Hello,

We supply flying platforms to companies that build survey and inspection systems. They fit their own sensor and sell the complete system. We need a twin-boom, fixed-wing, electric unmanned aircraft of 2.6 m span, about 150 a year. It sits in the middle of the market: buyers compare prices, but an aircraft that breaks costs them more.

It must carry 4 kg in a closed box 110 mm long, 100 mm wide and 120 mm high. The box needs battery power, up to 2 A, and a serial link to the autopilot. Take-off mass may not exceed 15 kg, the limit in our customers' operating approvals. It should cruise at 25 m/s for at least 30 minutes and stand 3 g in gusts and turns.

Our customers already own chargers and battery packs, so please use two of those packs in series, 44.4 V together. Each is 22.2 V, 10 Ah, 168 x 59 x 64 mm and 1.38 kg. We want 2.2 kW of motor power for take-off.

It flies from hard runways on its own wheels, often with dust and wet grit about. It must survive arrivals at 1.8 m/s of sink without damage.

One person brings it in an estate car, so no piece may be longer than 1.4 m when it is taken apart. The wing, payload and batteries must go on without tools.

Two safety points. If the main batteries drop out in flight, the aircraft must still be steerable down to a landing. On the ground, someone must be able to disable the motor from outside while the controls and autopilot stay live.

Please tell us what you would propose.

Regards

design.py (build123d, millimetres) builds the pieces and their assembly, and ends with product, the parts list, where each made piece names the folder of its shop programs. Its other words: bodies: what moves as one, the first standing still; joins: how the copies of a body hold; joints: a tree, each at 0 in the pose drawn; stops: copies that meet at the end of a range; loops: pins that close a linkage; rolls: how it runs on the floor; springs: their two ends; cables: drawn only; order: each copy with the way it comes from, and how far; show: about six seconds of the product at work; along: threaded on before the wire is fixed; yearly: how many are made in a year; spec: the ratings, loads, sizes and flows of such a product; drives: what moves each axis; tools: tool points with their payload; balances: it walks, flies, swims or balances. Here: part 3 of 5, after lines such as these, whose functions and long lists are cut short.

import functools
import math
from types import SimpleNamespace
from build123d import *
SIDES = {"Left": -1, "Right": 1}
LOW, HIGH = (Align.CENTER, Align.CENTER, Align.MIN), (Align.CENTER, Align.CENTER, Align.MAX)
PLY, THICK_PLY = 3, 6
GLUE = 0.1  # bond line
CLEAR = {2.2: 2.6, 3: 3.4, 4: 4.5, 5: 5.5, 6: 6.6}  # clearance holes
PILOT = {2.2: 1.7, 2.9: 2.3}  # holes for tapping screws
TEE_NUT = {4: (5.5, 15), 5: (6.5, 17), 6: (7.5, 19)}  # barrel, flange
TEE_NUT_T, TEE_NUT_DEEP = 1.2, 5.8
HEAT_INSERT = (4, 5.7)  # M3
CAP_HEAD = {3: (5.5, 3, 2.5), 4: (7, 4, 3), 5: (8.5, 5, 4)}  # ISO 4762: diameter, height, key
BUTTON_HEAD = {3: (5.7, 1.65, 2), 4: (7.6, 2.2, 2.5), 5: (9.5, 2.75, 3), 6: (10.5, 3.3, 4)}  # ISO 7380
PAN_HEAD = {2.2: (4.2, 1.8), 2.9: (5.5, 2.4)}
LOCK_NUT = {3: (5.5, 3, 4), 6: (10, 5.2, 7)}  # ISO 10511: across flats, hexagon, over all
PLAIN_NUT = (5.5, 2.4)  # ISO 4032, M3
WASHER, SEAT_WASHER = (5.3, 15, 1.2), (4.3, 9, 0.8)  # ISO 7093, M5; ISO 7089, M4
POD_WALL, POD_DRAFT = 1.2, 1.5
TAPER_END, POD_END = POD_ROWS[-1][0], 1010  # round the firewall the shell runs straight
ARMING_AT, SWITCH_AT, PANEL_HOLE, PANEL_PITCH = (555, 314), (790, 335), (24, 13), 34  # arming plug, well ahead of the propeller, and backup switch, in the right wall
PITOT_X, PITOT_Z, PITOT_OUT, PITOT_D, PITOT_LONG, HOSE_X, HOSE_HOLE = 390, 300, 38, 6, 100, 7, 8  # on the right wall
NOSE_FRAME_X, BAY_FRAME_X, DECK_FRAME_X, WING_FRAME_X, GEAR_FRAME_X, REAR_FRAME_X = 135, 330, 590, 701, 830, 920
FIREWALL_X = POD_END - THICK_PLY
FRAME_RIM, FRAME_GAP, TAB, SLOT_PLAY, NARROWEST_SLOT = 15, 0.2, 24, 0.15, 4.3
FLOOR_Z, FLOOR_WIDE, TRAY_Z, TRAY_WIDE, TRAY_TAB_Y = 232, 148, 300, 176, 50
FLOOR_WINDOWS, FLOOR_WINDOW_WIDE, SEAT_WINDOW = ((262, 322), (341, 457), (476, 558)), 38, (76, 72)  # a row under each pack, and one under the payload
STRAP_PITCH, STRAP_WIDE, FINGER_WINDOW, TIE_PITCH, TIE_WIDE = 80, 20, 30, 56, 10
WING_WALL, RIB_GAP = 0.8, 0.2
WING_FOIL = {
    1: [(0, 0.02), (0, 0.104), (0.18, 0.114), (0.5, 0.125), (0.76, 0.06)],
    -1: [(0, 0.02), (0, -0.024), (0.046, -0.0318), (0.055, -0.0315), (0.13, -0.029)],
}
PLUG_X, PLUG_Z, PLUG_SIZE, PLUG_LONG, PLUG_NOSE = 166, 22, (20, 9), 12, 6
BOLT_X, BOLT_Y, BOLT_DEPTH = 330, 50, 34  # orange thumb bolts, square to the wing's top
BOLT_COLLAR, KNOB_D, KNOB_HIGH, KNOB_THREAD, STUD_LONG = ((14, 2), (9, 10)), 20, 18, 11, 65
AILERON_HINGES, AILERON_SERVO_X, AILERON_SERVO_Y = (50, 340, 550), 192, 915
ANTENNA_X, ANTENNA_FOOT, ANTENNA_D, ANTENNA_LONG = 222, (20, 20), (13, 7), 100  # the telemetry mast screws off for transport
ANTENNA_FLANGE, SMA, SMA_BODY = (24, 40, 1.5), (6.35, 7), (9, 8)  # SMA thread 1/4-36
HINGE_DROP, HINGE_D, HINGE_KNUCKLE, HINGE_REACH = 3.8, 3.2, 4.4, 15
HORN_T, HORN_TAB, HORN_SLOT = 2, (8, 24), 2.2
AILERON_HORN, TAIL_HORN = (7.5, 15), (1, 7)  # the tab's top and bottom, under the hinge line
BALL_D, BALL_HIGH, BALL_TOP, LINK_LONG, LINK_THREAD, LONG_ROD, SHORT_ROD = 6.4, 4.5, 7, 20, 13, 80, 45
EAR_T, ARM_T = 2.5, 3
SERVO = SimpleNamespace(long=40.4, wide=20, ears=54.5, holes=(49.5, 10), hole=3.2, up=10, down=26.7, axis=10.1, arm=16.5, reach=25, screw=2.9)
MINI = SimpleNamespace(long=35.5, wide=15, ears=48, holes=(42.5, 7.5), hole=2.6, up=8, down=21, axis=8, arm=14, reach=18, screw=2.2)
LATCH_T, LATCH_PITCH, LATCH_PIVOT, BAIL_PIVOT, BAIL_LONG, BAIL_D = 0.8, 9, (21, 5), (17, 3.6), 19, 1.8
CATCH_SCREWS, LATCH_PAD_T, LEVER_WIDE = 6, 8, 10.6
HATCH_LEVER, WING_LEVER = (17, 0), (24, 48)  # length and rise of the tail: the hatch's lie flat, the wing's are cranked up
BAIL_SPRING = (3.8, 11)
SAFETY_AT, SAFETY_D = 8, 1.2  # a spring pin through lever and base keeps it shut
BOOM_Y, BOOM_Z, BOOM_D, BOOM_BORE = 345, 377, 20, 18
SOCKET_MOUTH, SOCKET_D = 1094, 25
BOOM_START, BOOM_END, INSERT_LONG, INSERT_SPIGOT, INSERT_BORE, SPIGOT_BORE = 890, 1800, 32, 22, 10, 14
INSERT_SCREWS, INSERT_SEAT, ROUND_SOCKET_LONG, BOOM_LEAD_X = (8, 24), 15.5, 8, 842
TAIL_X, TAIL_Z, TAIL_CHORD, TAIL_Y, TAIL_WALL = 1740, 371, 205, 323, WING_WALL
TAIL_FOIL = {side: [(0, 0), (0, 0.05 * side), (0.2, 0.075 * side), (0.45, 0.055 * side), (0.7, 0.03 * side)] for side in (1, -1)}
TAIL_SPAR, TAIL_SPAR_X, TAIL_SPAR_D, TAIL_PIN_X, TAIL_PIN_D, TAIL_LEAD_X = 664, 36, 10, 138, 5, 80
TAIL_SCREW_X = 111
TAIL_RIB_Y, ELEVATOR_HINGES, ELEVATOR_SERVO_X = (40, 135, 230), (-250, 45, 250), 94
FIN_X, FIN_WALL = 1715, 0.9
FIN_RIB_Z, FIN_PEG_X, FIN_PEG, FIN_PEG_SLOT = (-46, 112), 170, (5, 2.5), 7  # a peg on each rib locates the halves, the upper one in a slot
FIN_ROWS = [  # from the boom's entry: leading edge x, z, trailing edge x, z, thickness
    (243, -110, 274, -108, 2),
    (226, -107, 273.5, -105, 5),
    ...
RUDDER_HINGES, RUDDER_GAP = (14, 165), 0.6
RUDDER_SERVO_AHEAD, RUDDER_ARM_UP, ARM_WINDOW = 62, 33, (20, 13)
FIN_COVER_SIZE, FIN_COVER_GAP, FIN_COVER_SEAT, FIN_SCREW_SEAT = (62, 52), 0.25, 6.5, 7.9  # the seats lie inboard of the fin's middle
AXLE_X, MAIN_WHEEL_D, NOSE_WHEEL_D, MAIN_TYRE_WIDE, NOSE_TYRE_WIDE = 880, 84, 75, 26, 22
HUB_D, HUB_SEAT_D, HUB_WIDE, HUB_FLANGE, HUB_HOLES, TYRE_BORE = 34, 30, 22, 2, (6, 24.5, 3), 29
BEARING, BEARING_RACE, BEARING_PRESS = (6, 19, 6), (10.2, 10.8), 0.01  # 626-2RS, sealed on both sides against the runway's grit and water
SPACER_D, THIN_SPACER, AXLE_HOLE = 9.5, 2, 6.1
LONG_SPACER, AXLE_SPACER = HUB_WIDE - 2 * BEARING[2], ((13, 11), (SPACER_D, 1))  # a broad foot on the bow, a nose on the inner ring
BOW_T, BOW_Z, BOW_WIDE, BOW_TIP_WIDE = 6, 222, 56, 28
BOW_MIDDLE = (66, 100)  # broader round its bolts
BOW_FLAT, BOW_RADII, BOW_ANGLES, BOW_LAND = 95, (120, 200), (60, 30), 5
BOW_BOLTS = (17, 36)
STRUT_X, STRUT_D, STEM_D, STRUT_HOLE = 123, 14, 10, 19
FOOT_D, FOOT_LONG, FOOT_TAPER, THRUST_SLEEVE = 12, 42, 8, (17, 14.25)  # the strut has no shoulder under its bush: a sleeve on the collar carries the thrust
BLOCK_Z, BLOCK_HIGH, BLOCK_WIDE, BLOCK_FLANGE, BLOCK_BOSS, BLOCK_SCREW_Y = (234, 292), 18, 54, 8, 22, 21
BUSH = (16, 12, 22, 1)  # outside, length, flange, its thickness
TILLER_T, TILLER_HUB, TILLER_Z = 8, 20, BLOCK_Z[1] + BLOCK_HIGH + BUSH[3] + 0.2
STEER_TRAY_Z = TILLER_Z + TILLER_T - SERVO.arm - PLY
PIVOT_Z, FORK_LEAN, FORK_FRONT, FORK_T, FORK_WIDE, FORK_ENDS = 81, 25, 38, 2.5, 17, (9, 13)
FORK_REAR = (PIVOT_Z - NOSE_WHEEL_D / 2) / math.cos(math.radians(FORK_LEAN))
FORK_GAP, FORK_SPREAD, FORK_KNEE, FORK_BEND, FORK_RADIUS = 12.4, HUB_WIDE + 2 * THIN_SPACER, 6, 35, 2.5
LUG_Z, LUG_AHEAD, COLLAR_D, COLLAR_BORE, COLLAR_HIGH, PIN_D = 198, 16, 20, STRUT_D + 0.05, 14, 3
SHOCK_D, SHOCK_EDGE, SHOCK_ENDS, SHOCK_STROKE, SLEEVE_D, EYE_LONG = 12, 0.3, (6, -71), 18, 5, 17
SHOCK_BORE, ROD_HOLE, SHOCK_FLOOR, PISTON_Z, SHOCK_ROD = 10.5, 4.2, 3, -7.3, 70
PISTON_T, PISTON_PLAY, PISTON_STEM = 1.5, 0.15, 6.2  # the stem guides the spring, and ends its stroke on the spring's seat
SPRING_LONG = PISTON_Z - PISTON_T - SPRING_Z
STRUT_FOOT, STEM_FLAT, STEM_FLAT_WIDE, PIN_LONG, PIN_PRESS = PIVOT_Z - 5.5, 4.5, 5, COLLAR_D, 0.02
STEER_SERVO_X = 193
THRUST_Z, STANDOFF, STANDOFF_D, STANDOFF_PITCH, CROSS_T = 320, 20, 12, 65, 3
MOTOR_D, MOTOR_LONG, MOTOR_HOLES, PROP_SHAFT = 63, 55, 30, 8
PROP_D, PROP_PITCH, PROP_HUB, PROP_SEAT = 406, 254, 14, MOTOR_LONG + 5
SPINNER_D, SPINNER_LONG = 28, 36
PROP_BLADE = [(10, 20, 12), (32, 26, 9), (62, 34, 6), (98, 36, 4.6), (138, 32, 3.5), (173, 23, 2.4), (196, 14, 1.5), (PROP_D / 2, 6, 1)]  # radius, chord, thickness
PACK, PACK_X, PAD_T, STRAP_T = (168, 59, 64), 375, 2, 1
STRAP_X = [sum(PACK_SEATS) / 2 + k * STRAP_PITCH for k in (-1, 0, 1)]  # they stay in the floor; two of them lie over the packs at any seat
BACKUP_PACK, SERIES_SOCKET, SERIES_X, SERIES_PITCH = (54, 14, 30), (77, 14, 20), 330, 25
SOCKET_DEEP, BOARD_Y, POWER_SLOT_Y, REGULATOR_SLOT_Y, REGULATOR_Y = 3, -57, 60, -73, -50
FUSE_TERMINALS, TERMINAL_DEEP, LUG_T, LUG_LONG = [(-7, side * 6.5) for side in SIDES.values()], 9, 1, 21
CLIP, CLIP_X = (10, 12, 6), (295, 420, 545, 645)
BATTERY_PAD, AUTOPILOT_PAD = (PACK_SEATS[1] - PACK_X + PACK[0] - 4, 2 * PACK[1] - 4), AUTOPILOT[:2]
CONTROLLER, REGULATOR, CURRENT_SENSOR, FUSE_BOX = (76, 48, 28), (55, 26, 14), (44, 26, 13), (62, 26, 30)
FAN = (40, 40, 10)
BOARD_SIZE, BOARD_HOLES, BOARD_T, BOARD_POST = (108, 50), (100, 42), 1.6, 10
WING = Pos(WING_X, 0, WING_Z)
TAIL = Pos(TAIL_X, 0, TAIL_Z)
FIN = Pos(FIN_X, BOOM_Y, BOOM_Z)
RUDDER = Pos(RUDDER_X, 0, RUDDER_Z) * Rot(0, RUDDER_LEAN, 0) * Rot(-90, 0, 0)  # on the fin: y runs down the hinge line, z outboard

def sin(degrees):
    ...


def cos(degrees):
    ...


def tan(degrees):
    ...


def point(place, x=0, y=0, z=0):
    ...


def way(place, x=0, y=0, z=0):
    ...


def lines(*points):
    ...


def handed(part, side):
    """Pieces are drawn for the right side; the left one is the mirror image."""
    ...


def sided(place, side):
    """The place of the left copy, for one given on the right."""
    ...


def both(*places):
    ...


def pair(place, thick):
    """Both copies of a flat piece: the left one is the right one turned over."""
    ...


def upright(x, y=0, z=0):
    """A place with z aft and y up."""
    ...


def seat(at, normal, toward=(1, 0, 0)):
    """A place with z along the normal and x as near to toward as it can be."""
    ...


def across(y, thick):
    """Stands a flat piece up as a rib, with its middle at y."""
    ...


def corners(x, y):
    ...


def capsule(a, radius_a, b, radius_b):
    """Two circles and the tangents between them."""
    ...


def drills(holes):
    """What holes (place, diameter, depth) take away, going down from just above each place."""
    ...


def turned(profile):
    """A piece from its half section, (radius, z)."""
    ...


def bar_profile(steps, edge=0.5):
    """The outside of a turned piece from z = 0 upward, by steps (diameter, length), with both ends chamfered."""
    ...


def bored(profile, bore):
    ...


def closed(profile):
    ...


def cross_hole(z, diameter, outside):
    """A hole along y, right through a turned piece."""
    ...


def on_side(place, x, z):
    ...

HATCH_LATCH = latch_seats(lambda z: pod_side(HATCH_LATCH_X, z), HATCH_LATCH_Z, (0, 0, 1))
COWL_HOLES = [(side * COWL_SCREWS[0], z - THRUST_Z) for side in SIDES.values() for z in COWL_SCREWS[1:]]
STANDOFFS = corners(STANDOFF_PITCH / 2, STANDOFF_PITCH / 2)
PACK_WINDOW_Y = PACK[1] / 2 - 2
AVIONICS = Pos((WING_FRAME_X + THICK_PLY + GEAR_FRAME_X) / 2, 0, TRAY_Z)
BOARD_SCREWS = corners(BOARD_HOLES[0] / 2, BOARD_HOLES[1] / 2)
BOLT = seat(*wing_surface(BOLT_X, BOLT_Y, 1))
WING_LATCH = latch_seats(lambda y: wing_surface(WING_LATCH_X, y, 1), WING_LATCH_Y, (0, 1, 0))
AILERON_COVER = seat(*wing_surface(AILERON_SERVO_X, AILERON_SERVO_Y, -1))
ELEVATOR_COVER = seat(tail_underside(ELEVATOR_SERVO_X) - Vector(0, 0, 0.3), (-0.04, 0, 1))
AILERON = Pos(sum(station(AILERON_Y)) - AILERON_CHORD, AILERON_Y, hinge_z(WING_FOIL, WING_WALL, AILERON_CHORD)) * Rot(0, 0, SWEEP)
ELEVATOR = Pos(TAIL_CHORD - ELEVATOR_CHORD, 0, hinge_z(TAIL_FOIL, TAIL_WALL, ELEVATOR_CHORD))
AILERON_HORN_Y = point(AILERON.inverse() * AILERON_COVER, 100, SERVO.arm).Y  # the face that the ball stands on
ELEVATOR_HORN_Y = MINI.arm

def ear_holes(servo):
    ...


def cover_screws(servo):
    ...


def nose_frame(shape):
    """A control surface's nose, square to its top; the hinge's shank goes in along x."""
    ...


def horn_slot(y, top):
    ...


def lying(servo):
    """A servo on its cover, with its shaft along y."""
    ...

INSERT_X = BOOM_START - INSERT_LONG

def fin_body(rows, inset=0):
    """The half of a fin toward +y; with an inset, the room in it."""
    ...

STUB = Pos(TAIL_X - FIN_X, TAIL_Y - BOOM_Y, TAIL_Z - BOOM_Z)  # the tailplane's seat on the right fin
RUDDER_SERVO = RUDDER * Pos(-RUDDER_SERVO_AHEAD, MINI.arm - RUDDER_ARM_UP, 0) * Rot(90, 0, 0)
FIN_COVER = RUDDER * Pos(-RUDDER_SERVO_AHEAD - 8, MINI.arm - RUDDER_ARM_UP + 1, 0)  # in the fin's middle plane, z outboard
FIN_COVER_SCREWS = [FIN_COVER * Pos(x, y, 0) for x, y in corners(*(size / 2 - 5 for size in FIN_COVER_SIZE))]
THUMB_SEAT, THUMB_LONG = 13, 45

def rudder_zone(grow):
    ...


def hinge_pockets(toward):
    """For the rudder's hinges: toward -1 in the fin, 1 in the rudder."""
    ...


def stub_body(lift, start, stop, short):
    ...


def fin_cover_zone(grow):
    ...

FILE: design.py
@functools.cache
def fin_half(inner):
    """A half of the right fin."""
    flip = (lambda body: mirror(body, Plane.XZ)) if inner else (lambda body: body)
    outside, hollow, deep = flip(fin_body(FIN_ROWS)), flip(fin_body(FIN_ROWS[2:-2], FIN_WALL)), BOOM_END - FIN_X
    on_stub = lambda x: STUB * Pos(x, 0, 0) * Rot(-90, 0, 0)
    with BuildPart() as room:
        add(hollow)
        if inner:
            add(stub_body(-0.5, 1.5, BOOM_Y - TAIL_Y - 2, 50))
        with Locations(Plane.YZ):
            Cylinder(SOCKET_D / 2 - 0.7, deep + 2, align=LOW, mode=Mode.SUBTRACT)
        for x, diameter, long in ((TAIL_SCREW_X, 11, 50), (TAIL_PIN_X, 9, 12), (TAIL_SPAR_X, 14, 16), (TAIL_LEAD_X, 13, ROUND_SOCKET_LONG))[:4 if inner else 1]:
            with Locations(on_stub(x)):
                Cylinder(diameter / 2, long, align=LOW, mode=Mode.SUBTRACT)
        with Locations(*[(FIN_PEG_X, 0, z) for z in FIN_RIB_Z]):  # ribs
            Box(400, 40, 1, mode=Mode.SUBTRACT)
            Cylinder(FIN_PEG_SLOT / 2 + 1.2, 40, rotation=(90, 0, 0), mode=Mode.SUBTRACT)
        with Locations(RUDDER * Pos(-4, 4, 0)):  # rudder post
            Box(100, 300, 40, align=(Align.MIN, Align.MAX, Align.CENTER), mode=Mode.SUBTRACT)
        with Locations(*[RUDDER * Pos(0, -up, 0) for up in RUDDER_HINGES]):
            Box(2 * HINGE_REACH + 4, 8, 40, mode=Mode.SUBTRACT)
        with Locations(*FIN_COVER_SCREWS):
            Cylinder(3, 20, align=LOW, mode=Mode.SUBTRACT)
        with BuildSketch(Plane(FIN_COVER).offset(-FIN_COVER_SEAT)):  # a rim round the cover's opening
            RectangleRounded(*(size + 3 for size in FIN_COVER_SIZE), 6.5)
        extrude(amount=-10, mode=Mode.SUBTRACT)
    with BuildPart() as half:
        with BuildSketch(Plane.XZ):
            with BuildLine():
                flare = ThreePointArc((0, SOCKET_D / 2 - 1), (12, SOCKET_D / 2 - 0.5), (30, SOCKET_D / 2 - 0.2))
                Polyline(flare @ 1, (deep - 8, SOCKET_D / 2 - 0.2), (deep - 8, 0), (0, 0), flare @ 0)
            make_face()
        revolve(axis=Axis.X, revolution_arc=180 if inner else -180)
        add(outside)
        if inner:
            add(stub_body(TAIL_WALL, 0, BOOM_Y - TAIL_Y, 0))
        else:
            with Locations(Pos(point(STUB, TAIL_SCREW_X).X, 0, STUB.position.Z) * Rot(-90, 0, 0)):
                Cylinder(5, THUMB_SEAT, align=LOW)
        add(room.part, mode=Mode.SUBTRACT)
        add(rudder_zone(RUDDER_GAP), mode=Mode.SUBTRACT)
        add(hinge_pockets(-1), mode=Mode.SUBTRACT)
        with Locations(Plane.YZ):
            Cylinder(BOOM_D / 2 + GLUE, deep, align=LOW, mode=Mode.SUBTRACT)
            Cylinder(7, deep + 3, align=LOW, mode=Mode.SUBTRACT)
        holes = ((TAIL_SCREW_X, CLEAR[4], 50), (TAIL_PIN_X, TAIL_PIN_D + 0.2, 10), (TAIL_SPAR_X, TAIL_SPAR_D + 0.2, 10), (TAIL_LEAD_X, INSERT_BORE, ROUND_SOCKET_LONG + 1))
        for x, diameter, long in holes[:4 if inner else 1]:
            with Locations(on_stub(x)):
                Cylinder(diameter / 2, long, align=LOW, mode=Mode.SUBTRACT)
        with Locations(*[(FIN_PEG_X, 0, z) for z in FIN_RIB_Z]):
            Cylinder(FIN_PEG[0] / 2 + GLUE * inner, FIN_PEG[1] + 0.5 * inner, rotation=(90, 0, 0), align=LOW, mode=Mode.SUBTRACT if inner else Mode.ADD)
        if inner:
            with BuildSketch(Plane.XZ):
                with Locations((FIN_PEG_X, FIN_RIB_Z[1])):
                    SlotOverall(FIN_PEG_SLOT, FIN_PEG[0] + 2 * GLUE, rotation=90)
            extrude(amount=FIN_PEG[1] + 0.5, mode=Mode.SUBTRACT)
            add(fin_cover_zone(FIN_COVER_GAP), mode=Mode.SUBTRACT)
        else:
            with Locations(*[place * Pos(0, 0, -FIN_COVER_SEAT) for place in FIN_COVER_SCREWS]):  # posts for the servo cover
                Cylinder(3, FIN_COVER_SEAT, align=LOW)
                Cylinder(PILOT[2.2] / 2, FIN_COVER_SEAT + 1, align=LOW, mode=Mode.SUBTRACT)
    return half.part


def make_fin_half(inner, side):
    return handed(fin_half(inner), side)


def make_fin_cover(side):
    """Flush in the fin's inner face; the rudder servo is screwed to its lugs."""
    bed, lug = MINI.wide / 2 + 0.2, (MINI.ears - MINI.long) / 2 + 0.5
    with BuildPart() as room:
        add(mirror(fin_body(FIN_ROWS[2:-2], FIN_WALL), Plane.XZ))
        with Locations(*[place * Pos(0, 0, -FIN_COVER_SEAT) for place in FIN_COVER_SCREWS]):
            Cylinder(3.8, 10, align=HIGH, mode=Mode.SUBTRACT)
        with BuildSketch(Plane(FIN_COVER).offset(-bed)):  # ribs
            Rectangle(FIN_COVER_SIZE[0] - 7, FIN_COVER_SIZE[1] - 7)
            Rectangle(FIN_COVER_SIZE[0] - 13, FIN_COVER_SIZE[1] - 13, mode=Mode.SUBTRACT)
            with Locations((0, 3.5)):
                Rectangle(FIN_COVER_SIZE[0] - 7, 10)
        extrude(amount=-10, mode=Mode.SUBTRACT)
    with BuildPart() as cover:
        add(mirror(fin_body(FIN_ROWS), Plane.XZ))
        add(fin_cover_zone(0), mode=Mode.INTERSECT)
        add(room.part, mode=Mode.SUBTRACT)
        with Locations(*[RUDDER_SERVO * Pos(MINI.axis - MINI.long / 2 + s * (MINI.long + lug + 0.3) / 2, -0.5, 0) for s in (-1, 1)]):
            Box(lug, 2 * bed, 9, align=HIGH)
        with Locations(*[RUDDER_SERVO * Pos(x, y, 0) for x, y in ear_holes(MINI)]):
            Cylinder(PILOT[MINI.screw] / 2, 10, align=HIGH, mode=Mode.SUBTRACT)
        with Locations(*[place * Pos(0, 0, -FIN_SCREW_SEAT) for place in FIN_COVER_SCREWS]):
            Cylinder(CLEAR[2.2] / 2, 10, mode=Mode.SUBTRACT)
            Cylinder(PAN_HEAD[2.2][0] / 2 + 0.3, 10, align=HIGH, mode=Mode.SUBTRACT)
        with Locations(RUDDER * Pos(-RUDDER_SERVO_AHEAD, -RUDDER_ARM_UP - 1, 0)):
            Box(*ARM_WINDOW, 20, align=HIGH, mode=Mode.SUBTRACT)
    return handed(cover.part, side)


def make_rudder(side):
    """Continues the fin's section behind the hinge line; its horn is bonded into the inner face."""
    half = fin_body(FIN_ROWS[4:]) & rudder_zone(-RUDDER_GAP)
    halves = [half, mirror(half, Plane.XZ)]
    with BuildPart() as blade:
        add(halves)
        with BuildSketch(Plane(RUDDER * Plane.XZ.location)):  # bevels for 25 degrees each way
            for face in (-1, 1):
                Polygon((0, face * 0.3), (12 * tan(30), face * 12.3), (-2, face * 12.3), align=None)
        extrude(amount=300, both=True, mode=Mode.SUBTRACT)
        add(hinge_pockets(1), mode=Mode.SUBTRACT)
        add(RUDDER * horn_slot(HORN_T / 2 - RUDDER_ARM_UP, -TAIL_HORN[0]), mode=Mode.SUBTRACT)
    return handed(blade.part, side)


# ---------------------------------------------------------------- landing gear


def bow_path():
    """The outer face of the right leg: y, z and the angle turned, at the ends and the middle of each bend."""
    y, z, turned, out = BOW_FLAT, BOW_Z, 0, []
    for radius, angle in zip(BOW_RADII, BOW_ANGLES):
        for step in (0, angle / 2, angle):
            out.append((y + radius * (sin(turned + step) - sin(turned)), z + radius * (cos(turned + step) - cos(turned)), turned + step))
        turned += angle
        y, z = out[-1][0] + BOW_LAND * cos(turned), out[-1][1] - BOW_LAND * sin(turned)
    return out


BOW_Y = bow_path()[-1][0]
AXLE_PROFILE = bar_profile(AXLE_SPACER, 0.2)
AXLE_STAND = AXLE_PROFILE[-1][1]
WHEEL_Y = BOW_Y + AXLE_STAND + HUB_WIDE / 2
AXLE_Z = MAIN_WHEEL_D / 2

def make_main_bow():
    with BuildPart() as bow:
        with BuildSketch(Plane.YZ):
            with BuildLine():
                for depth in (0, BOW_T):
                    p = [(y - depth * sin(a), z - depth * cos(a)) for y, z, a in bow_path()]
                    Line((0, BOW_Z - depth), p[0])
                    ThreePointArc(*p[:3])
                    Line(p[2], p[3])
                    ThreePointArc(*p[3:])
                    Line(p[5], (BOW_Y - depth, 0))
                Line((0, BOW_Z), (0, BOW_Z - BOW_T))
                Line((BOW_Y, 0), (BOW_Y - BOW_T, 0))
            make_face()
        extrude(amount=BOW_WIDE, both=True)
        with BuildSketch(Plane.XZ):
            with BuildLine():
                tip = ThreePointArc((-BOW_TIP_WIDE / 2, AXLE_Z), (0, AXLE_Z - BOW_TIP_WIDE / 2), (BOW_TIP_WIDE / 2, AXLE_Z))
                Polyline(tip @ 1, (BOW_WIDE / 2, BOW_Z - 2 * BOW_T), (BOW_WIDE / 2, BOW_Z + 1), (-BOW_WIDE / 2, BOW_Z + 1), (-BOW_WIDE / 2, BOW_Z - 2 * BOW_T), tip @ 0)
            make_face()
        extrude(amount=WHEEL_Y, both=True, mode=Mode.INTERSECT)
        with Locations(Plane.XZ.offset(-BOW_Y) * Pos(0, AXLE_Z)):
            Cylinder(AXLE_HOLE / 2, 3 * BOW_T, mode=Mode.SUBTRACT)
        with BuildSketch(Plane.XY.offset(BOW_Z)):
            edge = [(BOW_MIDDLE[0] / 2, 0), (BOW_MIDDLE[0] / 2, BOW_MIDDLE[1] / 2), (BOW_WIDE / 2, BOW_FLAT)]
            Polygon(*edge, *((-x, y) for x, y in edge[::-1]), align=None)
        extrude(amount=-BOW_T)
        mirror(about=Plane.XZ)
        with Locations((0, 0, BOW_Z)), GridLocations(2 * BOW_BOLTS[0], 2 * BOW_BOLTS[1], 2, 2):
            Hole(CLEAR[5] / 2, 2 * BOW_T)
    return bow.part


def make_tyre(diameter, wide):
    with BuildPart() as tyre:
        with BuildSketch(Plane.XZ):
            with Locations((diameter / 4, 0)):
                RectangleRounded(diameter / 2, wide, wide / 2 - 1)
            with Locations((0, 0)):
                Rectangle(HUB_D + 0.4, 2 * wide, mode=Mode.SUBTRACT)
            with Locations((TYRE_BORE / 2, 0)):  # its bead is stretched onto the hub
                Rectangle((HUB_D - TYRE_BORE) / 2 + 2, HUB_WIDE - 2 * HUB_FLANGE, align=(Align.MIN, Align.CENTER))
        revolve(axis=Axis.Z)
    return tyre.part


def hub_profile():
    """The hub's outside, from one face to the other."""
    return bar_profile([(HUB_D, HUB_FLANGE), (HUB_SEAT_D, HUB_WIDE - 2 * HUB_FLANGE), (HUB_D, HUB_FLANGE)], 0.4)


HUB_BORE = BEARING[1] - 2
SEAT_RADIUS = (BEARING[1] - BEARING_PRESS) / 2
HUB_SEAT = [(SEAT_RADIUS + 0.3, 0), (SEAT_RADIUS, 0.3), (SEAT_RADIUS, BEARING[2]), (HUB_BORE / 2, BEARING[2])]


def make_hub():
    with BuildPart() as hub:
        add(turned([*hub_profile(), *((r, HUB_WIDE - z) for r, z in HUB_SEAT), *HUB_SEAT[::-1]]))
        with PolarLocations(HUB_HOLES[1] / 2, HUB_HOLES[0]):
            Hole(HUB_HOLES[2] / 2)
    return hub.part


TUBE_EDGE = 0.2
TUBES = {  # outside, bore, length
    "Bearing spacer": (SPACER_D, AXLE_HOLE, LONG_SPACER),
    "Thin spacer": (SPACER_D, AXLE_HOLE, THIN_SPACER),
    "Thrust sleeve": (*THRUST_SLEEVE, BLOCK_Z[0] - BUSH[3] - LUG_Z - COLLAR_HIGH / 2),
    "Fork sleeve": (SLEEVE_D - 0.05, 3.1, FORK_GAP),
    "Motor standoff": (STANDOFF_D, 4.2, STANDOFF),
}


def make_tube(outside, bore, long, edge=TUBE_EDGE):
    return bored(bar_profile([(outside, long)], edge), bore)


def make_axle_spacer():
    return bored(AXLE_PROFILE, AXLE_HOLE)


STRUT_TOP = TILLER_Z - STRUT_FOOT
STEM_PROFILE = bar_profile([(STEM_D - 0.04, TILLER_Z + TILLER_T - STRUT_FOOT)])
FOOT_PROFILE = [*bar_profile([(FOOT_D, FOOT_LONG)])[:2], (FOOT_D / 2, FOOT_LONG), (STRUT_D / 2, FOOT_LONG + FOOT_TAPER)]
STRUT_PROFILE = [*FOOT_PROFILE, *bar_profile([(STRUT_D, STRUT_TOP)])[2:], (STEM_PROFILE[1][0], STRUT_TOP), *STEM_PROFILE[2:]]
STRUT_HOLES = [cross_hole(PIVOT_Z - STRUT_FOOT, SLEEVE_D, FOOT_D), cross_hole(LUG_Z - STRUT_FOOT, PIN_D, STRUT_D)]


def make_strut():
    with BuildPart() as strut:
        add(turned(closed(STRUT_PROFILE)))
        add(drills(STRUT_HOLES), mode=Mode.SUBTRACT)
        with Locations((STEM_FLAT, 0, TILLER_Z - STRUT_FOOT + TILLER_T / 2)):  # for the set screw, which is reached from the bay
            Box(2, STEM_D, STEM_FLAT_WIDE, align=(Align.MIN, Align.CENTER, Align.CENTER), mode=Mode.SUBTRACT)
    return strut.part


def block_outline():
    back = NOSE_FRAME_X - STRUT_X
    with BuildSketch() as outline:
        with BuildLine():
            boss, front = BLOCK_BOSS / 2, back - BLOCK_FLANGE
            half = [(-1, boss), (front, boss), (front, BLOCK_WIDE / 2), (back, BLOCK_WIDE / 2)]
            FilletPolyline(*half, *((x, -y) for x, y in half[::-1]), radius=[4.2, 1, 1, 1, 1, 4.2])
            ThreePointArc(half[0], (-1 - boss, 0), (-1, -boss))
        make_face()
    return outline.sketch


def make_nose_block():
    with BuildPart() as block:
        extrude(block_outline(), amount=BLOCK_HIGH)
        with Locations((0, 0, BLOCK_HIGH)):
            Hole(BUSH[0] / 2)
        with Locations(upright(NOSE_FRAME_X - STRUT_X, 0, BLOCK_HIGH / 2)), GridLocations(2 * BLOCK_SCREW_Y, 1, 2, 1):
            Hole(5 / 2, BLOCK_FLANGE + 1)
    return block.part


def tiller_outline():
    return capsule((0, 0), TILLER_HUB / 2, (0, SERVO.reach), 4)


def make_tiller():
    with BuildPart() as tiller:
        extrude(tiller_outline(), amount=TILLER_T)
        Hole(STEM_D / 2)
        with Locations((0, SERVO.reach)):
            Hole(3 / 2)
        with Locations((0, 0, TILLER_T / 2)):
            Cylinder(4 / 2, TILLER_HUB, rotation=(0, 90, 0), align=LOW, mode=Mode.SUBTRACT)
    return tiller.part


def collar_outline():
    with BuildSketch() as outline:
        Circle(COLLAR_D / 2)
        Rectangle(LUG_AHEAD + 4, COLLAR_D, align=(Align.MAX, Align.CENTER))
        fillet(outline.vertices().group_by(Axis.X)[0], 1)
        with Locations((-LUG_AHEAD - 5, 0)):
            RectangleRounded(2 * (5 + SHOCK_D / 2 + 1.3), SHOCK_D + 0.2, 3.2, mode=Mode.SUBTRACT)
    return outline.sketch


COLLAR_HOLES = [(Pos(x, 0, 0) * place, diameter, depth) for x in (0, -LUG_AHEAD) for place, diameter, depth in [cross_hole(COLLAR_HIGH / 2, PIN_D - PIN_PRESS, COLLAR_D)]]


def make_collar():
    with BuildPart() as collar:
        extrude(collar_outline(), amount=COLLAR_HIGH)
        Hole(COLLAR_BORE / 2)
        add(drills(COLLAR_HOLES), mode=Mode.SUBTRACT)
    return collar.part


JOGGLE = (FORK_SPREAD - FORK_GAP) / 2
JOGGLE_FLAT = (JOGGLE - (2 * FORK_RADIUS + FORK_T) * (1 - cos(FORK_BEND))) / sin(FORK_BEND)
FORK_KNEE_END = FORK_KNEE + (2 * FORK_RADIUS + FORK_T) * sin(FORK_BEND) + JOGGLE_FLAT * cos(FORK_BEND)


def fork_outline(stretch=0):
    """About the pivot, x toward the axle; the blank is longer by stretch."""
    with BuildSketch() as outline:
        add(capsule((-FORK_FRONT, 0), FORK_ENDS[0] / 2, (0, 0), FORK_WIDE / 2))
        add(capsule((0, 0), FORK_WIDE / 2, (FORK_REAR + stretch, 0), FORK_ENDS[1] / 2))
        for x, diameter in ((-FORK_FRONT, 3.1), (0, 3.1), (FORK_REAR + stretch, AXLE_HOLE)):
            with Locations((x, 0)):
                Circle(diameter / 2, mode=Mode.SUBTRACT)
    return outline.sketch


def make_fork_arm():
    with BuildPart() as arm:
        with BuildSketch(Plane.XZ):
            with BuildLine():
                for z in (0, FORK_T):
                    knee = JernArc((FORK_KNEE, z), (1, 0), FORK_RADIUS + FORK_T - z, FORK_BEND)
                    shin = JernArc((FORK_KNEE_END, JOGGLE + z), (-1, 0), FORK_RADIUS + z, FORK_BEND)
                    Line(knee @ 1, shin @ 1)
                    Line((-2 * FORK_FRONT, z), knee @ 0)
                    Line(shin @ 0, (2 * FORK_REAR, JOGGLE + z))
                for x, z in ((-2 * FORK_FRONT, 0), (2 * FORK_REAR, JOGGLE)):
                    Line((x, z), (x, z + FORK_T))
            make_face()
        extrude(amount=FORK_WIDE, both=True)
        extrude(fork_outline(), amount=2 * JOGGLE, both=True, mode=Mode.INTERSECT)
    return arm.part


FORK = Pos(STRUT_X, 0, PIVOT_Z) * Rot(0, 90 - FORK_LEAN, 0) * Rot(-90, 0, 0)  # x toward the axle, z to the right
LUG, FORK_TIP = Vector(STRUT_X - LUG_AHEAD, 0, LUG_Z), point(FORK, -FORK_FRONT)
SHOCK = seat(LUG, LUG - FORK_TIP)  # z up the spring unit, from its upper pin
SHOCK_LONG = SHOCK_ENDS[0] - SHOCK_ENDS[1]
PISTON_PROFILE = bar_profile([(SHOCK_BORE - PISTON_PLAY, PISTON_T), (PISTON_STEM, SPRING_LONG - SHOCK_STROKE)], 0.2)
SHOCK_HOLE = cross_hole(-SHOCK_ENDS[1], PIN_D + 0.1, SHOCK_D)
EYE_HOLE = cross_hole(EYE_LONG - SHOCK_ENDS[1] - (LUG - FORK_TIP).length, SLEEVE_D, SHOCK_D)
EYE_THREAD = EYE_LONG - EYE_HOLE[0].position.Z


def make_shock_tube():
    inside = [(SHOCK_BORE / 2, SHOCK_LONG), (SHOCK_BORE / 2, SHOCK_FLOOR), (ROD_HOLE / 2, SHOCK_FLOOR), (ROD_HOLE / 2, 0)]
    with BuildPart() as tube:
        add(turned([*bar_profile([(SHOCK_D, SHOCK_LONG)], SHOCK_EDGE), *inside]))
        add(drills([SHOCK_HOLE]), mode=Mode.SUBTRACT)
    return tube.part


def make_piston():
    return bored(PISTON_PROFILE, ROD_HOLE)


def make_shock_eye():
    with BuildPart() as eye:
        add(turned(closed(bar_profile([(SHOCK_D, EYE_LONG)]))))
        with Locations((0, 0, EYE_LONG)):
            Hole(4 / 2, EYE_THREAD)
        add(drills([EYE_HOLE]), mode=Mode.SUBTRACT)
    return eye.part


def make_ring(bore, outside, long):
    with BuildPart() as ring:
        Cylinder(outside / 2, long, align=LOW)
        Hole(bore / 2)
    return ring.part


# ---------------------------------------------------------------- motor mount, pads and board

MOTOR = upright(POD_END + STANDOFF + CROSS_T, 0, THRUST_Z)
MOTOR_SCREWS = corners(MOTOR_HOLES / 2 * cos(45), MOTOR_HOLES / 2 * cos(45))
SPINNER_THREAD = 16


def make_motor_cross():
    with BuildPart() as cross:
        with BuildSketch():
            Circle(MOTOR_D / 2 - 6)
            for corner in STANDOFFS:
                add(capsule((0, 0), 14, corner, STANDOFF_D / 2 + 1))
            Circle(7, mode=Mode.SUBTRACT)
            with Locations(*STANDOFFS, *MOTOR_SCREWS):
                Circle(CLEAR[4] / 2, mode=Mode.SUBTRACT)
        extrude(amount=CROSS_T)
    return cross.part


SPINNER_TIP, SPINNER_BAND = 3, 17
SPINNER_HOLE = cross_hole(SPINNER_THREAD + 5.5, 3, SPINNER_D)  # for a tommy bar


def spinner_curve():
    return Edge.make_tangent_arc((SPINNER_D / 2, SPINNER_BAND), (0, 1), (SPINNER_TIP, SPINNER_LONG))


def make_spinner():
    with BuildPart() as nut:
        with BuildSketch(Plane.XZ):
            with BuildLine():
                add(spinner_curve())
                Polyline((SPINNER_TIP, SPINNER_LONG), (0, SPINNER_LONG), (0, SPINNER_THREAD), (PROP_SHAFT / 2, SPINNER_THREAD), (PROP_SHAFT / 2, 0), (SPINNER_D / 2, 0), (SPINNER_D / 2, SPINNER_BAND))
            make_face()
        revolve(axis=Axis.Z)
        add(drills([SPINNER_HOLE]), mode=Mode.SUBTRACT)
    return nut.part


def make_pad(long, wide, windows=()):
    with BuildPart() as pad:
        with BuildSketch():
            RectangleRounded(long, wide, 4)
            for spot in windows:
                with Locations(spot):
                    RectangleRounded(FINGER_WINDOW, FLOOR_WINDOW_WIDE, 8, mode=Mode.SUBTRACT)
        extrude(amount=PAD_T)
    return pad.part


def make_battery_pad():
    """Through its windows and the floor's, a finger leads a new strap across to the far slot."""
    return make_pad(*BATTERY_PAD, [(x - STRAP_X[1], side * PACK_WINDOW_Y) for x in STRAP_X for side in SIDES.values()])


def make_board():
    with BuildPart() as board:
        with BuildSketch():
            RectangleRounded(*BOARD_SIZE, 2)
            with Locations(*BOARD_SCREWS):
                Circle(3.2 / 2, mode=Mode.SUBTRACT)
        extrude(amount=BOARD_T)
    return board.part


# ---------------------------------------------------------------- bought pieces


def shank(diameter, long):
    return [(0, -long), (diameter * 0.38, -long), (diameter / 2, diameter * 0.12 - long), (diameter / 2, 0)]


def with_key(body, top, key, deep):
    with BuildPart() as screw:
        add(body)
        with BuildSketch(Plane.XY.offset(top)):
            RegularPolygon(key / 2, 6, major_radius=False)
        extrude(amount=-deep, mode=Mode.SUBTRACT)
    return screw.part


def domed(thread, long, head, high, crown):
    with BuildPart() as screw:
        with BuildSketch(Plane.XZ):
            with BuildLine():
                dome = RadiusArc((head / 2, high - crown), (head * 0.25, high), -head * 0.45)
                Polyline(dome @ 1, (0, high), *shank(thread, long), (head / 2, 0), dome @ 0)
            make_face()
        revolve(axis=Axis.Z)
    return screw.part


@functools.cache
def make_cap_screw(thread, long):
    head, high, key = CAP_HEAD[thread]
    return with_key(turned([*shank(thread, long), (head / 2, 0), (head / 2, high * 0.9), (head * 0.45, high), (0, high)]), high, key, high * 0.55)


@functools.cache
def make_button_screw(thread, long):
    head, high, key = BUTTON_HEAD[thread]
    return with_key(domed(thread, long, head, high, high * 0.85), high, key, high * 0.6)


@functools.cache
def make_tapping_screw(thread, long):
    head, high = PAN_HEAD[thread]
    with BuildPart() as screw:
        add(domed(thread, long, head, high, high * 0.5))
        with Locations((0, 0, high)):
            for turn in (0, 90):
                Box(head / 2, 0.5, high, rotation=(0, 0, turn), mode=Mode.SUBTRACT)
    return screw.part


def make_set_screw():
    return with_key(turned([*shank(4, 5), (0, 0)]), 0, 2, 2)


@functools.cache
def make_stud(thread, long):
    return turned([*shank(thread, long), (0, 0)])


@functools.cache
def make_pin(diameter, long):
    return turned(closed(bar_profile([(diameter, long)], diameter / 10)))


@functools.cache
def make_lock_nut(thread):
    flats, body, high = LOCK_NUT[thread]
    with BuildPart() as nut:
        with BuildSketch():
            RegularPolygon(flats / 2, 6, major_radius=False)
        extrude(amount=body)
        Cylinder(flats * 0.46, high, align=LOW)
        Hole(thread / 2)
    return nut.part


@functools.cache
def make_jam_nut():
    with BuildPart() as nut:
        with BuildSketch():
            RegularPolygon(PLAIN_NUT[0] / 2, 6, major_radius=False)
            Circle(3 / 2, mode=Mode.SUBTRACT)
        extrude(amount=PLAIN_NUT[1])
    return nut.part


@functools.cache
def make_tee_nut(thread):
    barrel, flange = TEE_NUT[thread]
    with BuildPart() as nut:
        Cylinder(flange / 2, TEE_NUT_T, align=LOW)
        Cylinder(barrel / 2, TEE_NUT_DEEP, align=HIGH)
        Hole(thread / 2)
    return nut.part


def make_heat_insert():
    with BuildPart() as insert:
        Cylinder(HEAT_INSERT[0] / 2, HEAT_INSERT[1], align=HIGH)
        Hole(3 / 2)
    return insert.part


def make_wing_screw(long):
    with BuildPart() as screw:
        add(turned([*shank(4, long), (4, 0), (3.5, 4.6), (0, 4.6)]))
        with BuildSketch(Plane.XZ):
            for side in SIDES.values():
                add(capsule((side * 2.5, 2.5), 1.5, (side * 6.7, 7.2), 3.3))
        extrude(amount=1.1, both=True)
    return screw.part


def make_knob():
    with BuildPart() as knob:
        with Locations((0, 0, KNOB_HIGH - KNOB_D / 2)):
            Sphere(KNOB_D / 2)
        split(bisect_by=Plane.XY)
        Cylinder(6 / 2, KNOB_THREAD, align=LOW, mode=Mode.SUBTRACT)
    return knob.part


def make_bush():
    outside, long, flange, thick = BUSH
    return bored([(outside / 2 - 0.4, thick - long), (outside / 2, thick - long + 0.8), (outside / 2, 0), (flange / 2, 0), (flange / 2, thick)], STRUT_D + 0.06)


def make_servo_case(servo):
    """The ears' underside is z = 0 and the output's axis is z; the lead leaves at +x."""
    middle = servo.axis - servo.long / 2
    with BuildPart() as case:
        with BuildSketch(Plane.XY.offset(-servo.down)):
            with Locations((middle, 0)):
                RectangleRounded(servo.long, servo.wide, 1)
        extrude(amount=servo.down + servo.up)
        with BuildSketch():
            with Locations((middle, 0)):
                RectangleRounded(servo.ears, servo.wide, 1.5)
            with Locations(*ear_holes(servo)):
                Circle(servo.hole / 2, mode=Mode.SUBTRACT)
        extrude(amount=EAR_T)
        with Locations((0, 0, servo.up)):
            Cylinder(servo.wide / 3, 1.6, align=LOW)
            Cylinder(3.05, 4, mode=Mode.SUBTRACT)
    return case.part


def make_servo_output(servo):
    """The output with its aluminium arm along x."""
    with BuildPart() as output:
        extrude(Pos(0, 0, servo.arm - ARM_T) * capsule((0, 0), 4.8, (servo.reach, 0), 3.2), amount=ARM_T, dir=(0, 0, 1))
        with Locations((0, 0, servo.up - 2)):
            Cylinder(3, servo.arm - servo.up + 2, align=LOW)
        with Locations((0, 0, servo.arm)):
            Cylinder(2.7, 1.4, align=LOW)
        with Locations((servo.reach, 0, 0)):
            Hole(3 / 2)
    return output.part


def make_link_ball():
    with BuildPart() as ball:
        Cone(2.75, 2, BALL_HIGH - 2, align=LOW)
        with Locations((0, 0, BALL_HIGH)):
            Sphere(BALL_D / 2)
        split(bisect_by=Plane.XY.offset(BALL_TOP), keep=Keep.BOTTOM)
        Hole(3.05 / 2)
    return ball.part


def make_link_socket():
    """About the ball's centre; the rod goes in along x."""
    with BuildPart() as socket:
        extrude(capsule((0, 0), 4.8, (7, 0), 2.2), amount=1.4, both=True)
        with Locations(upright(LINK_LONG)):
            Cylinder(2.7, LINK_THREAD + 1, align=HIGH)
            Hole(3 / 2, LINK_THREAD)
        Sphere(BALL_D / 2 + 0.03, mode=Mode.SUBTRACT)
    return socket.part


def make_hinge_half(fork):
    """A pin hinge about y: the forked half points to -x, the blade to +x."""
    toward, radius = -1 if fork else 1, HINGE_KNUCKLE / 2
    with BuildPart() as half:
        with BuildSketch(Plane.XZ):
            Circle(radius)
            with Locations((toward * 1.3, 0)):
                Rectangle(2.7, 2.2)
        extrude(amount=radius if fork else 0.8, both=True)
        if fork:
            Box(2 * radius + 0.3, 1.7, 2 * HINGE_KNUCKLE, mode=Mode.SUBTRACT)
        Cylinder(0.6 if fork else 0.63, HINGE_KNUCKLE, rotation=(90, 0, 0), mode=Mode.ADD if fork else Mode.SUBTRACT)
        with Locations((toward * HINGE_REACH, 0, 0)):
            Cylinder(HINGE_D / 2, HINGE_REACH - radius - 0.2, rotation=(0, -90 * toward, 0), align=LOW)
    return half.part


SAFETY = Pos(LATCH_PIVOT[0], 0, LATCH_PIVOT[1]) * Rot(0, WING_LEVER[1], 0) * Pos(-SAFETY_AT, 0, 0)  # on a wing latch's base; z out of the lever's back


def make_latch_base(safety=False):
    """The screws stand on x = 0, and the bail reaches toward +x."""
    with BuildPart() as base:
        extrude(capsule(LATCH_PIVOT, 2.2, (LATCH_PIVOT[0] - 1, 2.5), 2.5).moved(Plane.XZ.location), amount=3.6, both=True)
        if safety:  # its ears run on inside the lever
            extrude(capsule(LATCH_PIVOT, 2.2, on_side(SAFETY, 0, 0), 1.6).moved(Plane.XZ.location), amount=3.6, both=True)
            with Locations(SAFETY):
                Cylinder(SAFETY_D / 2 + 0.05, 12, rotation=(90, 0, 0), mode=Mode.SUBTRACT)
        Box(60, 7.2 - 2 * LATCH_T, 30, mode=Mode.SUBTRACT)
        with BuildSketch():
            RectangleRounded(8, LATCH_PITCH + 6, 3)
            Rectangle(LATCH_PIVOT[0] + 2, LEVER_WIDE, align=(Align.MIN, Align.CENTER))
            with GridLocations(1, LATCH_PITCH, 1, 2):
                Circle(CLEAR[2.2] / 2, mode=Mode.SUBTRACT)
        extrude(amount=LATCH_T)
        with Locations((LATCH_PIVOT[0], 0, LATCH_PIVOT[1])):
            Cylinder(1, 11, rotation=(90, 0, 0))
    return base.part


def make_latch_lever(long, rise, safety=False):
    """In the base's frame. The boss round the bail's pivot lands on the base, past centre."""
    x, z = LATCH_PIVOT
    with BuildPart() as lever:
        with BuildSketch(Plane.XZ):
            add(capsule(LATCH_PIVOT, 3, BAIL_PIVOT, BAIL_PIVOT[1] - LATCH_T))
            add(capsule(LATCH_PIVOT, 3, (x - long * cos(rise), z + long * sin(rise)), 1.2))
        extrude(amount=LEVER_WIDE / 2, both=True)
        with Locations(Pos(x, 0, z) * Rot(0, rise - math.degrees(math.asin(1.8 / long)), 0) * Pos(0, 0, 3 - 0.6)):
            Box(3 * long, LEVER_WIDE - 2 * LATCH_T, 20, align=HIGH, mode=Mode.SUBTRACT)
        for (u, v), diameter in ((LATCH_PIVOT, 2.05), (BAIL_PIVOT, BAIL_D + 0.05), (on_side(SAFETY, 0, 0), SAFETY_D + 0.1))[:2 + safety]:
            with Locations((u, 0, v)):
                Cylinder(diameter / 2, 12, rotation=(90, 0, 0), mode=Mode.SUBTRACT)
    return lever.part


def make_latch_bail(sprung=False):
    with BuildPart() as bail:
        with BuildLine() as wire:
            FilletPolyline((0, 4.3), (0, 7.4), (BAIL_LONG, 7.4), (BAIL_LONG, -7.4), (0, -7.4), (0, -4.3), radius=1.6)
        with BuildSketch(Plane.XZ.offset(-4.3)):
            Circle(BAIL_D / 2)
        sweep(path=wire.line)
        if sprung:
            with Locations((BAIL_LONG / 2, -7.4, 0), (BAIL_LONG / 2, 7.4, 0)):
                Cylinder(BAIL_SPRING[0] / 2, BAIL_SPRING[1], rotation=(0, 90, 0))
    return bail.part


def make_safety_pin():
    """Its straight leg lies along y; the other rides over the lever's back, and drops behind it."""
    with BuildPart() as pin:
        with BuildLine(Plane.YZ) as wire:
            FilletPolyline((-8, 0), (12, 0), (12, 5.5), (8, 5.5), (6, 3), (-5.6, 3), (-6.8, 2.2), (-8.6, 3.4), radius=1)
        with BuildSketch(Plane.XZ.offset(8)):
            Circle(SAFETY_D / 2)
        sweep(path=wire.line)
    return pin.part


def make_catch():
    """The hook's inside is x = 0."""
    top, lip = BAIL_PIVOT[1] + BAIL_D / 2 + 0.5, 1.1
    with BuildPart() as catch:
        with BuildSketch():
            with Locations((CATCH_SCREWS, 0)):
                RectangleRounded(8, LATCH_PITCH + 7, 3.5)
                with GridLocations(1, LATCH_PITCH, 1, 2):
                    Circle(CLEAR[2.2] / 2, mode=Mode.SUBTRACT)
        extrude(amount=LATCH_T)
        with BuildSketch(Plane.XZ):
            with BuildLine():
                FilletPolyline((3, 0), (-LATCH_T, 0), (-LATCH_T, top + LATCH_T), (lip, top + LATCH_T), radius=1.5)
                FilletPolyline((3, LATCH_T), (0, LATCH_T), (0, top), (lip, top), radius=1.5 - LATCH_T)
                add(lines((3, 0), (3, LATCH_T)) + lines((lip, top), (lip, top + LATCH_T)))
            make_face()
        extrude(amount=4, both=True)
    return catch.part


def make_motor_stator():
    with BuildPart() as stator:
        add(bored([(MOTOR_D / 2, 0), (MOTOR_D / 2, 7), (11, 7), (11, 10), (26.5, 10), (26.5, MOTOR_LONG - 8), (11, MOTOR_LONG - 8)], 10.05))
        with Locations(*MOTOR_SCREWS):
            Cylinder(4 / 2, 7, align=LOW, mode=Mode.SUBTRACT)
        with Locations((0, 0, 10)), PolarLocations(21, 12):
            Box(12, 2, MOTOR_LONG, align=LOW, mode=Mode.SUBTRACT)
    return stator.part


def make_motor_bell():
    radius, end, tip = MOTOR_D / 2, MOTOR_LONG, PROP_SEAT + PROP_HUB + SPINNER_THREAD - 4
    with BuildPart() as bell:
        shaft = [(14, end), (14, PROP_SEAT), (PROP_SHAFT / 2, PROP_SEAT), (PROP_SHAFT / 2, tip), (0, tip), (0, 0), (5, 0)]
        add(turned([(5, end - 5), (27, end - 5), (27, 7.5), (radius, 7.5), (radius, end - 3), (radius - 3, end), *shaft]))
        with PolarLocations(20.5, 6):
            with Locations((0, 0, end - 6)):
                Cylinder(5, 7, align=LOW, mode=Mode.SUBTRACT)
    return bell.part


def make_propeller():
    with BuildPart() as blade:
        for radius, chord, thick in PROP_BLADE:
            twist = min(math.degrees(math.atan(PROP_PITCH / (math.tau * radius))), radius)
            with BuildSketch(Plane(upright(radius, 0, PROP_HUB / 2) * Rot(0, 0, -twist))):
                with BuildLine():
                    back = Spline((chord / 2, thick / 3), (chord / 6, -2 * thick / 3), (-chord / 2, thick / 3))
                    Line(back @ 1, back @ 0)
                make_face()
        loft()
    with BuildPart() as propeller:
        Cylinder(16, PROP_HUB, align=LOW)
        with PolarLocations(0, 2):
            add(blade.part)
        with Locations((0, 0, -5), (0, 0, PROP_HUB + 5)):
            Cylinder(15.5, 10, mode=Mode.SUBTRACT)
        Hole(PROP_SHAFT / 2 + 0.025)
    return propeller.part


def make_module(size, sockets=(), fins=0):
    """A cased unit, with sockets or cooling fins on its top."""
    long, wide, high = size
    with BuildPart() as unit:
        with BuildSketch():
            RectangleRounded(long, wide, 3)
        extrude(amount=high)
        chamfer(unit.faces().sort_by(Axis.Z)[-1].edges(), 1)
        for x, y in sockets:
            with Locations((x, y, high)):
                Box(10, 4.5, 2 * SOCKET_DEEP, mode=Mode.SUBTRACT)
        if fins:
            with Locations((0, 0, high)), GridLocations(1, (wide - 4) / fins, 1, fins):
                Box(long, 3, 12, mode=Mode.SUBTRACT)
    return unit.part


def make_controller():
    """Its fan blows down into the fins."""
    with BuildPart() as unit:
        add(make_module(CONTROLLER, fins=7))
        with Locations((0, 0, CONTROLLER[2])):
            Box(*FAN, align=LOW)
            Cylinder(FAN[0] / 2 - 1.5, FAN[2], align=LOW, mode=Mode.SUBTRACT)
            Cylinder(FAN[0] / 4, FAN[2], align=LOW)
        with Locations((0, 0, CONTROLLER[2] + FAN[2] / 2)), PolarLocations(FAN[0] / 2 - 6, 7):
            Box(10.5, 7, 1, rotation=(35, 0, 0))
    return unit.part


def make_strap(wide, high, band=STRAP_WIDE):
    """Round a load and under its floor; about the floor's underside."""
    wide, high = wide + 0.2, PLY + high
    with BuildPart() as strap:
        with BuildSketch():
            with Locations((0, high / 2)):
                RectangleRounded(wide + 2 * STRAP_T, high + 2 * STRAP_T, STRAP_T + 0.5)
                RectangleRounded(wide, high, 0.5, mode=Mode.SUBTRACT)
        extrude(amount=band / 2, both=True)
    return strap.part


def make_connector(size, plug, play=0.2):
    """A keyed panel plug or its socket; the faces meet on z = 0."""
    grow = 0 if plug else play
    with BuildPart() as body:
        Box(*size, PLUG_LONG, align=HIGH if plug else LOW)
        with BuildSketch():
            Trapezoid(size[0] - 4 + grow, size[1] - 3.4 + grow, 75)
        extrude(amount=PLUG_NOSE + 0.4 * (not plug), mode=Mode.ADD if plug else Mode.SUBTRACT)
        if plug:
            chamfer(body.faces().sort_by(Axis.Z)[-1].edges(), 0.8)
    return body.part


def make_round_connector(plug):
    """A round plug or its socket, keyed by a flat; the faces meet on z = 0."""
    play = 0 if plug else 0.1
    with BuildPart() as body:
        Cylinder(INSERT_BORE / 2 - GLUE, PLUG_LONG if plug else ROUND_SOCKET_LONG, align=HIGH if plug else LOW)
        with BuildSketch():
            Circle(3.5 + play)
            with Locations((3 + play, 0)):
                Rectangle(2, 8, align=(Align.MIN, Align.CENTER), mode=Mode.SUBTRACT)
        extrude(amount=PLUG_NOSE + 4 * play, mode=Mode.ADD if plug else Mode.SUBTRACT)
        if not plug:  # lead-in
            Cone(4.4, 2.9, 1.5, align=LOW, mode=Mode.SUBTRACT)
    return body.part


def panel_body():
    """A unit in the pod's wall. Its flange lies inside, on z = 0."""
    with BuildPart() as body:
        with BuildSketch(Plane.XY.offset(2)):
            RectangleRounded(PANEL_HOLE[0] - 1, PANEL_HOLE[1] - 1, 3)
        extrude(amount=-20)
        with BuildSketch():
            SlotOverall(PANEL_PITCH + 9, PANEL_HOLE[1] + 4)
            with GridLocations(PANEL_PITCH, 1, 2, 1):
                Circle(3 / 2, mode=Mode.SUBTRACT)
        extrude(amount=-4)
    return body.part


def make_arming_socket():
    """XT90."""
    with BuildPart() as socket:
        add(panel_body())
        with BuildSketch(Plane.XY.offset(2)):
            RectangleRounded(20, 9, 2)
        extrude(amount=-11, mode=Mode.SUBTRACT)
    return socket.part


def make_switch_case():
    """The slider's slot, and beside it the charging socket."""
    with BuildPart() as case:
        add(panel_body())
        with Locations((-3, 0, 2)):
            Box(10, 4.1, 4, align=HIGH, mode=Mode.SUBTRACT)
        with Locations((7, 0, 2)):
            Box(3, 8, 10, align=HIGH, mode=Mode.SUBTRACT)
    return case.part


def make_switch_slider():
    with BuildPart() as slider:
        with Locations((-0.5, 0, -2)):
            Box(5, 4, 7, align=LOW)
    return slider.part


def make_fuse_box():
    with BuildPart() as box:
        add(make_module(FUSE_BOX))
        with Locations(*[(x, y, FUSE_BOX[2]) for x, y in FUSE_TERMINALS]):
            Hole(5 / 2, TERMINAL_DEEP)
    return box.part


def make_ring_lug():
    """For 10 AWG; the barrel points to -x."""
    with BuildPart() as lug:
        extrude(capsule((0, 0), 5, (4 - LUG_LONG, 0), 3), amount=LUG_T, dir=(0, 0, 1))
        with Locations(upright(-LUG_LONG, 0, 3.2)):
            Cylinder(3.1, 10, align=LOW)
        Hole(WASHER[0] / 2)
    return lug.part


def make_series_socket():
    """Three XT90 sockets in one block, which open upward: one for each pack, and the outlet."""
    with BuildPart() as block:
        add(make_module(SERIES_SOCKET))
        with BuildSketch(Plane.XY.offset(SERIES_SOCKET[2])):
            with GridLocations(SERIES_PITCH, 1, 3, 1):
                RectangleRounded(20, 9, 2)
        extrude(amount=-11, mode=Mode.SUBTRACT)
    return block.part


def make_antenna_jack():
    """SMA bulkhead jack; the origin is its shoulder."""
    return turned(closed([(SMA_BODY[0] / 2, -SMA_BODY[1]), (SMA_BODY[0] / 2, 0), (SMA[0] / 2, 0), (SMA[0] / 2, SMA[1])]))


def make_antenna():
    foot, tip = [d / 2 for d in ANTENNA_D]
    with BuildPart() as whip:
        Cone(foot, tip, ANTENNA_LONG, align=LOW)
        fillet(whip.edges().sort_by(Axis.Z)[-1], tip - 0.5)
        Cylinder(SMA[0] / 2, SMA[1] + 1, align=LOW, mode=Mode.SUBTRACT)
    return whip.part


def make_power_plug():
    with BuildPart() as plug:
        with BuildSketch(Plane.XY.offset(2)):
            RectangleRounded(20.04, 9.04, 2)
        extrude(amount=-10)
        with BuildSketch(Plane.XY.offset(2)):
            RectangleRounded(22, 11, 3)
        extrude(amount=12, taper=8)
    return plug.part


def make_board_post():
    flats = PLAIN_NUT[0]
    with BuildPart() as post:
        Cylinder(0.59 * flats, BOARD_POST, align=LOW)
        chamfer(post.edges().filter_by(GeomType.CIRCLE), 0.08 * flats)
        with BuildSketch():
            RegularPolygon(flats / 2, 6, major_radius=False, rotation=30)
        extrude(amount=BOARD_POST, mode=Mode.INTERSECT)
        Hole(3 / 2)
    return post.part


def make_cable_clip():
    long, wide, high = CLIP
    with BuildPart() as clip:
        with BuildSketch(Plane.YZ):
            Rectangle(wide, 1, align=(Align.CENTER, Align.MIN))
            with Locations((0, high / 2)):
                RectangleRounded(wide - 4, high, 2)
                RectangleRounded(wide - 6, high - 2, 1, mode=Mode.SUBTRACT)
            with Locations((0, high)):
                Rectangle(1, 3, mode=Mode.SUBTRACT)
        extrude(amount=long / 2, both=True)
    return clip.part


def make_pitot():
    with BuildPart() as tube:
        add(bored([(PITOT_D / 2, 0), (PITOT_D / 2, PITOT_LONG - 5), (1.2, PITOT_LONG)], 1.4))
        with Locations((0, 0, PITOT_LONG - 18)):  # static ports
            Cylinder(0.4, PITOT_D, rotation=(90, 0, 0), mode=Mode.SUBTRACT)
    return tube.part


# ---------------------------------------------------------------- places; where there are two, the left one comes first

OVER = Rot(180, 0, 0)


def ribs(*ys, thick=PLY):
    return [WING * across(side * y, thick) for side in SIDES.values() for y in ys]


def spanwise(place, x, y, z):
    """A place with z toward the right tip."""
    return place * seat((x, y, z), (0, 1, 0))


def spread(places, spots, z=0):
    return [place * Pos(x, y, z) for place in places for x, y in spots]


def link(case, servo, turn, far, rod, side=1):
    """A servo, its pushrod, and the seat of the ball at the far end."""
    case, output, far = [sided(place, side) for place in (case, case * Rot(0, 0, turn), far)]
    seats = [output * Pos(servo.reach, 0, servo.arm), far]
    a, b = [point(place, z=BALL_HIGH) for place in seats]
    sockets = [seat(at, other - at, way(place, z=1)) * Rot(0, -90, 0) for at, other, place in ((a, b, seats[0]), (b, a, seats[1]))]
    return SimpleNamespace(case=case, output=output, seats=seats, balls=(a, b), sockets=sockets, rod=seat((a + b) / 2, b - a, way(far, z=1)) * Pos(0, 0, rod / 2))


TILLER = Pos(STRUT_X, 0, TILLER_Z)

LINKS = {
    "steering": link(Pos(STEER_SERVO_X, 0, STEER_TRAY_Z + PLY), SERVO, 90, TILLER * Pos(0, SERVO.reach, TILLER_T), SHORT_ROD),
    **{f"{hand.lower()} aileron": link(WING * AILERON_COVER * lying(SERVO), SERVO, 90, spanwise(WING * AILERON, 0, AILERON_HORN_Y, -SERVO.reach), LONG_ROD, side) for hand, side in SIDES.items()},
    "elevator": link(TAIL * ELEVATOR_COVER * lying(MINI), MINI, 90, spanwise(TAIL * ELEVATOR, 0, ELEVATOR_HORN_Y, -MINI.reach), SHORT_ROD),
    **{f"{hand.lower()} rudder": link(FIN * RUDDER_SERVO, MINI, -90, FIN * RUDDER * seat((0, -RUDDER_ARM_UP, -MINI.reach), (0, -1, 0)), SHORT_ROD, side) for hand, side in SIDES.items()},
}
ALL_LINKS = list(LINKS.values())
BALL_SEATS = [place for each in ALL_LINKS for place in each.seats]

AILERON_PINS = [WING * AILERON * Pos(0, y, 0) for y in AILERON_HINGES]
ELEVATOR_PINS = [TAIL * ELEVATOR * Pos(0, y, 0) for y in ELEVATOR_HINGES]
RUDDER_PINS = both(*(FIN * RUDDER * Pos(0, -up, 0) for up in RUDDER_HINGES))
HINGE_FORKS = both(*AILERON_PINS) + ELEVATOR_PINS + RUDDER_PINS
HINGE_BLADES = both(*(place * nose_frame(WING_FOIL) for place in AILERON_PINS)) + [place * nose_frame(TAIL_FOIL) for place in ELEVATOR_PINS] + RUDDER_PINS
AILERON_HORNS = pair(WING * AILERON * across(AILERON_HORN_Y - HORN_T / 2, HORN_T), HORN_T)
TAIL_HORNS = [TAIL * ELEVATOR * across(ELEVATOR_HORN_Y - HORN_T / 2, HORN_T), *pair(FIN * RUDDER * across(HORN_T / 2 - RUDDER_ARM_UP, HORN_T), HORN_T)]
COVER_SCREWS = both(*spread([WING * AILERON_COVER], cover_screws(SERVO))) + spread([TAIL * ELEVATOR_COVER], cover_screws(MINI))
COVER_SCREWS += both(*(FIN * place * Pos(0, 0, -FIN_SCREW_SEAT) for place in FIN_COVER_SCREWS))

LATCHES = both(HATCH_LATCH.base) + both(WING * WING_LATCH.base)
BAILS = both(HATCH_LATCH.bail) + both(WING * WING_LATCH.bail)
CATCHES = both(HATCH_LATCH.catch) + both(WING * WING_LATCH.catch)
LATCH_PLATES = LATCHES + [place * Pos(CATCH_SCREWS, 0, 0) for place in CATCHES]
LATCH_PADS = [place * Pos(0, 0, -depth) for place, depth in zip(LATCH_PLATES, 2 * (2 * [POD_WALL + FRAME_GAP] + 2 * [WING_WALL + GLUE]))]

WING_PLATE_TOP = WING * Pos(0, -BOLT_Y, 0) * BOLT * Pos(0, 0, -BOLT_DEPTH)
WING_BOLTS = both(WING * BOLT)
KNOB_Z = sum(length for _, length in BOLT_COLLAR)
BOOM_INSERTS = [seat((INSERT_X, side * BOOM_Y, BOOM_Z), (1, 0, 0), (0, 0, 1)) for side in SIDES.values()]
FIREWALL_NUTS = spread([upright(FIREWALL_X, 0, THRUST_Z) * OVER], [(y, -z) for y, z in STANDOFFS + COWL_HOLES])
BOARD = AVIONICS * Pos(0, BOARD_Y, PLY + BOARD_POST)
PACKS = [Pos(PACK_X, side * (PACK[1] / 2 + 0.1), FLOOR_Z + PLY + PAD_T) for side in SIDES.values()]
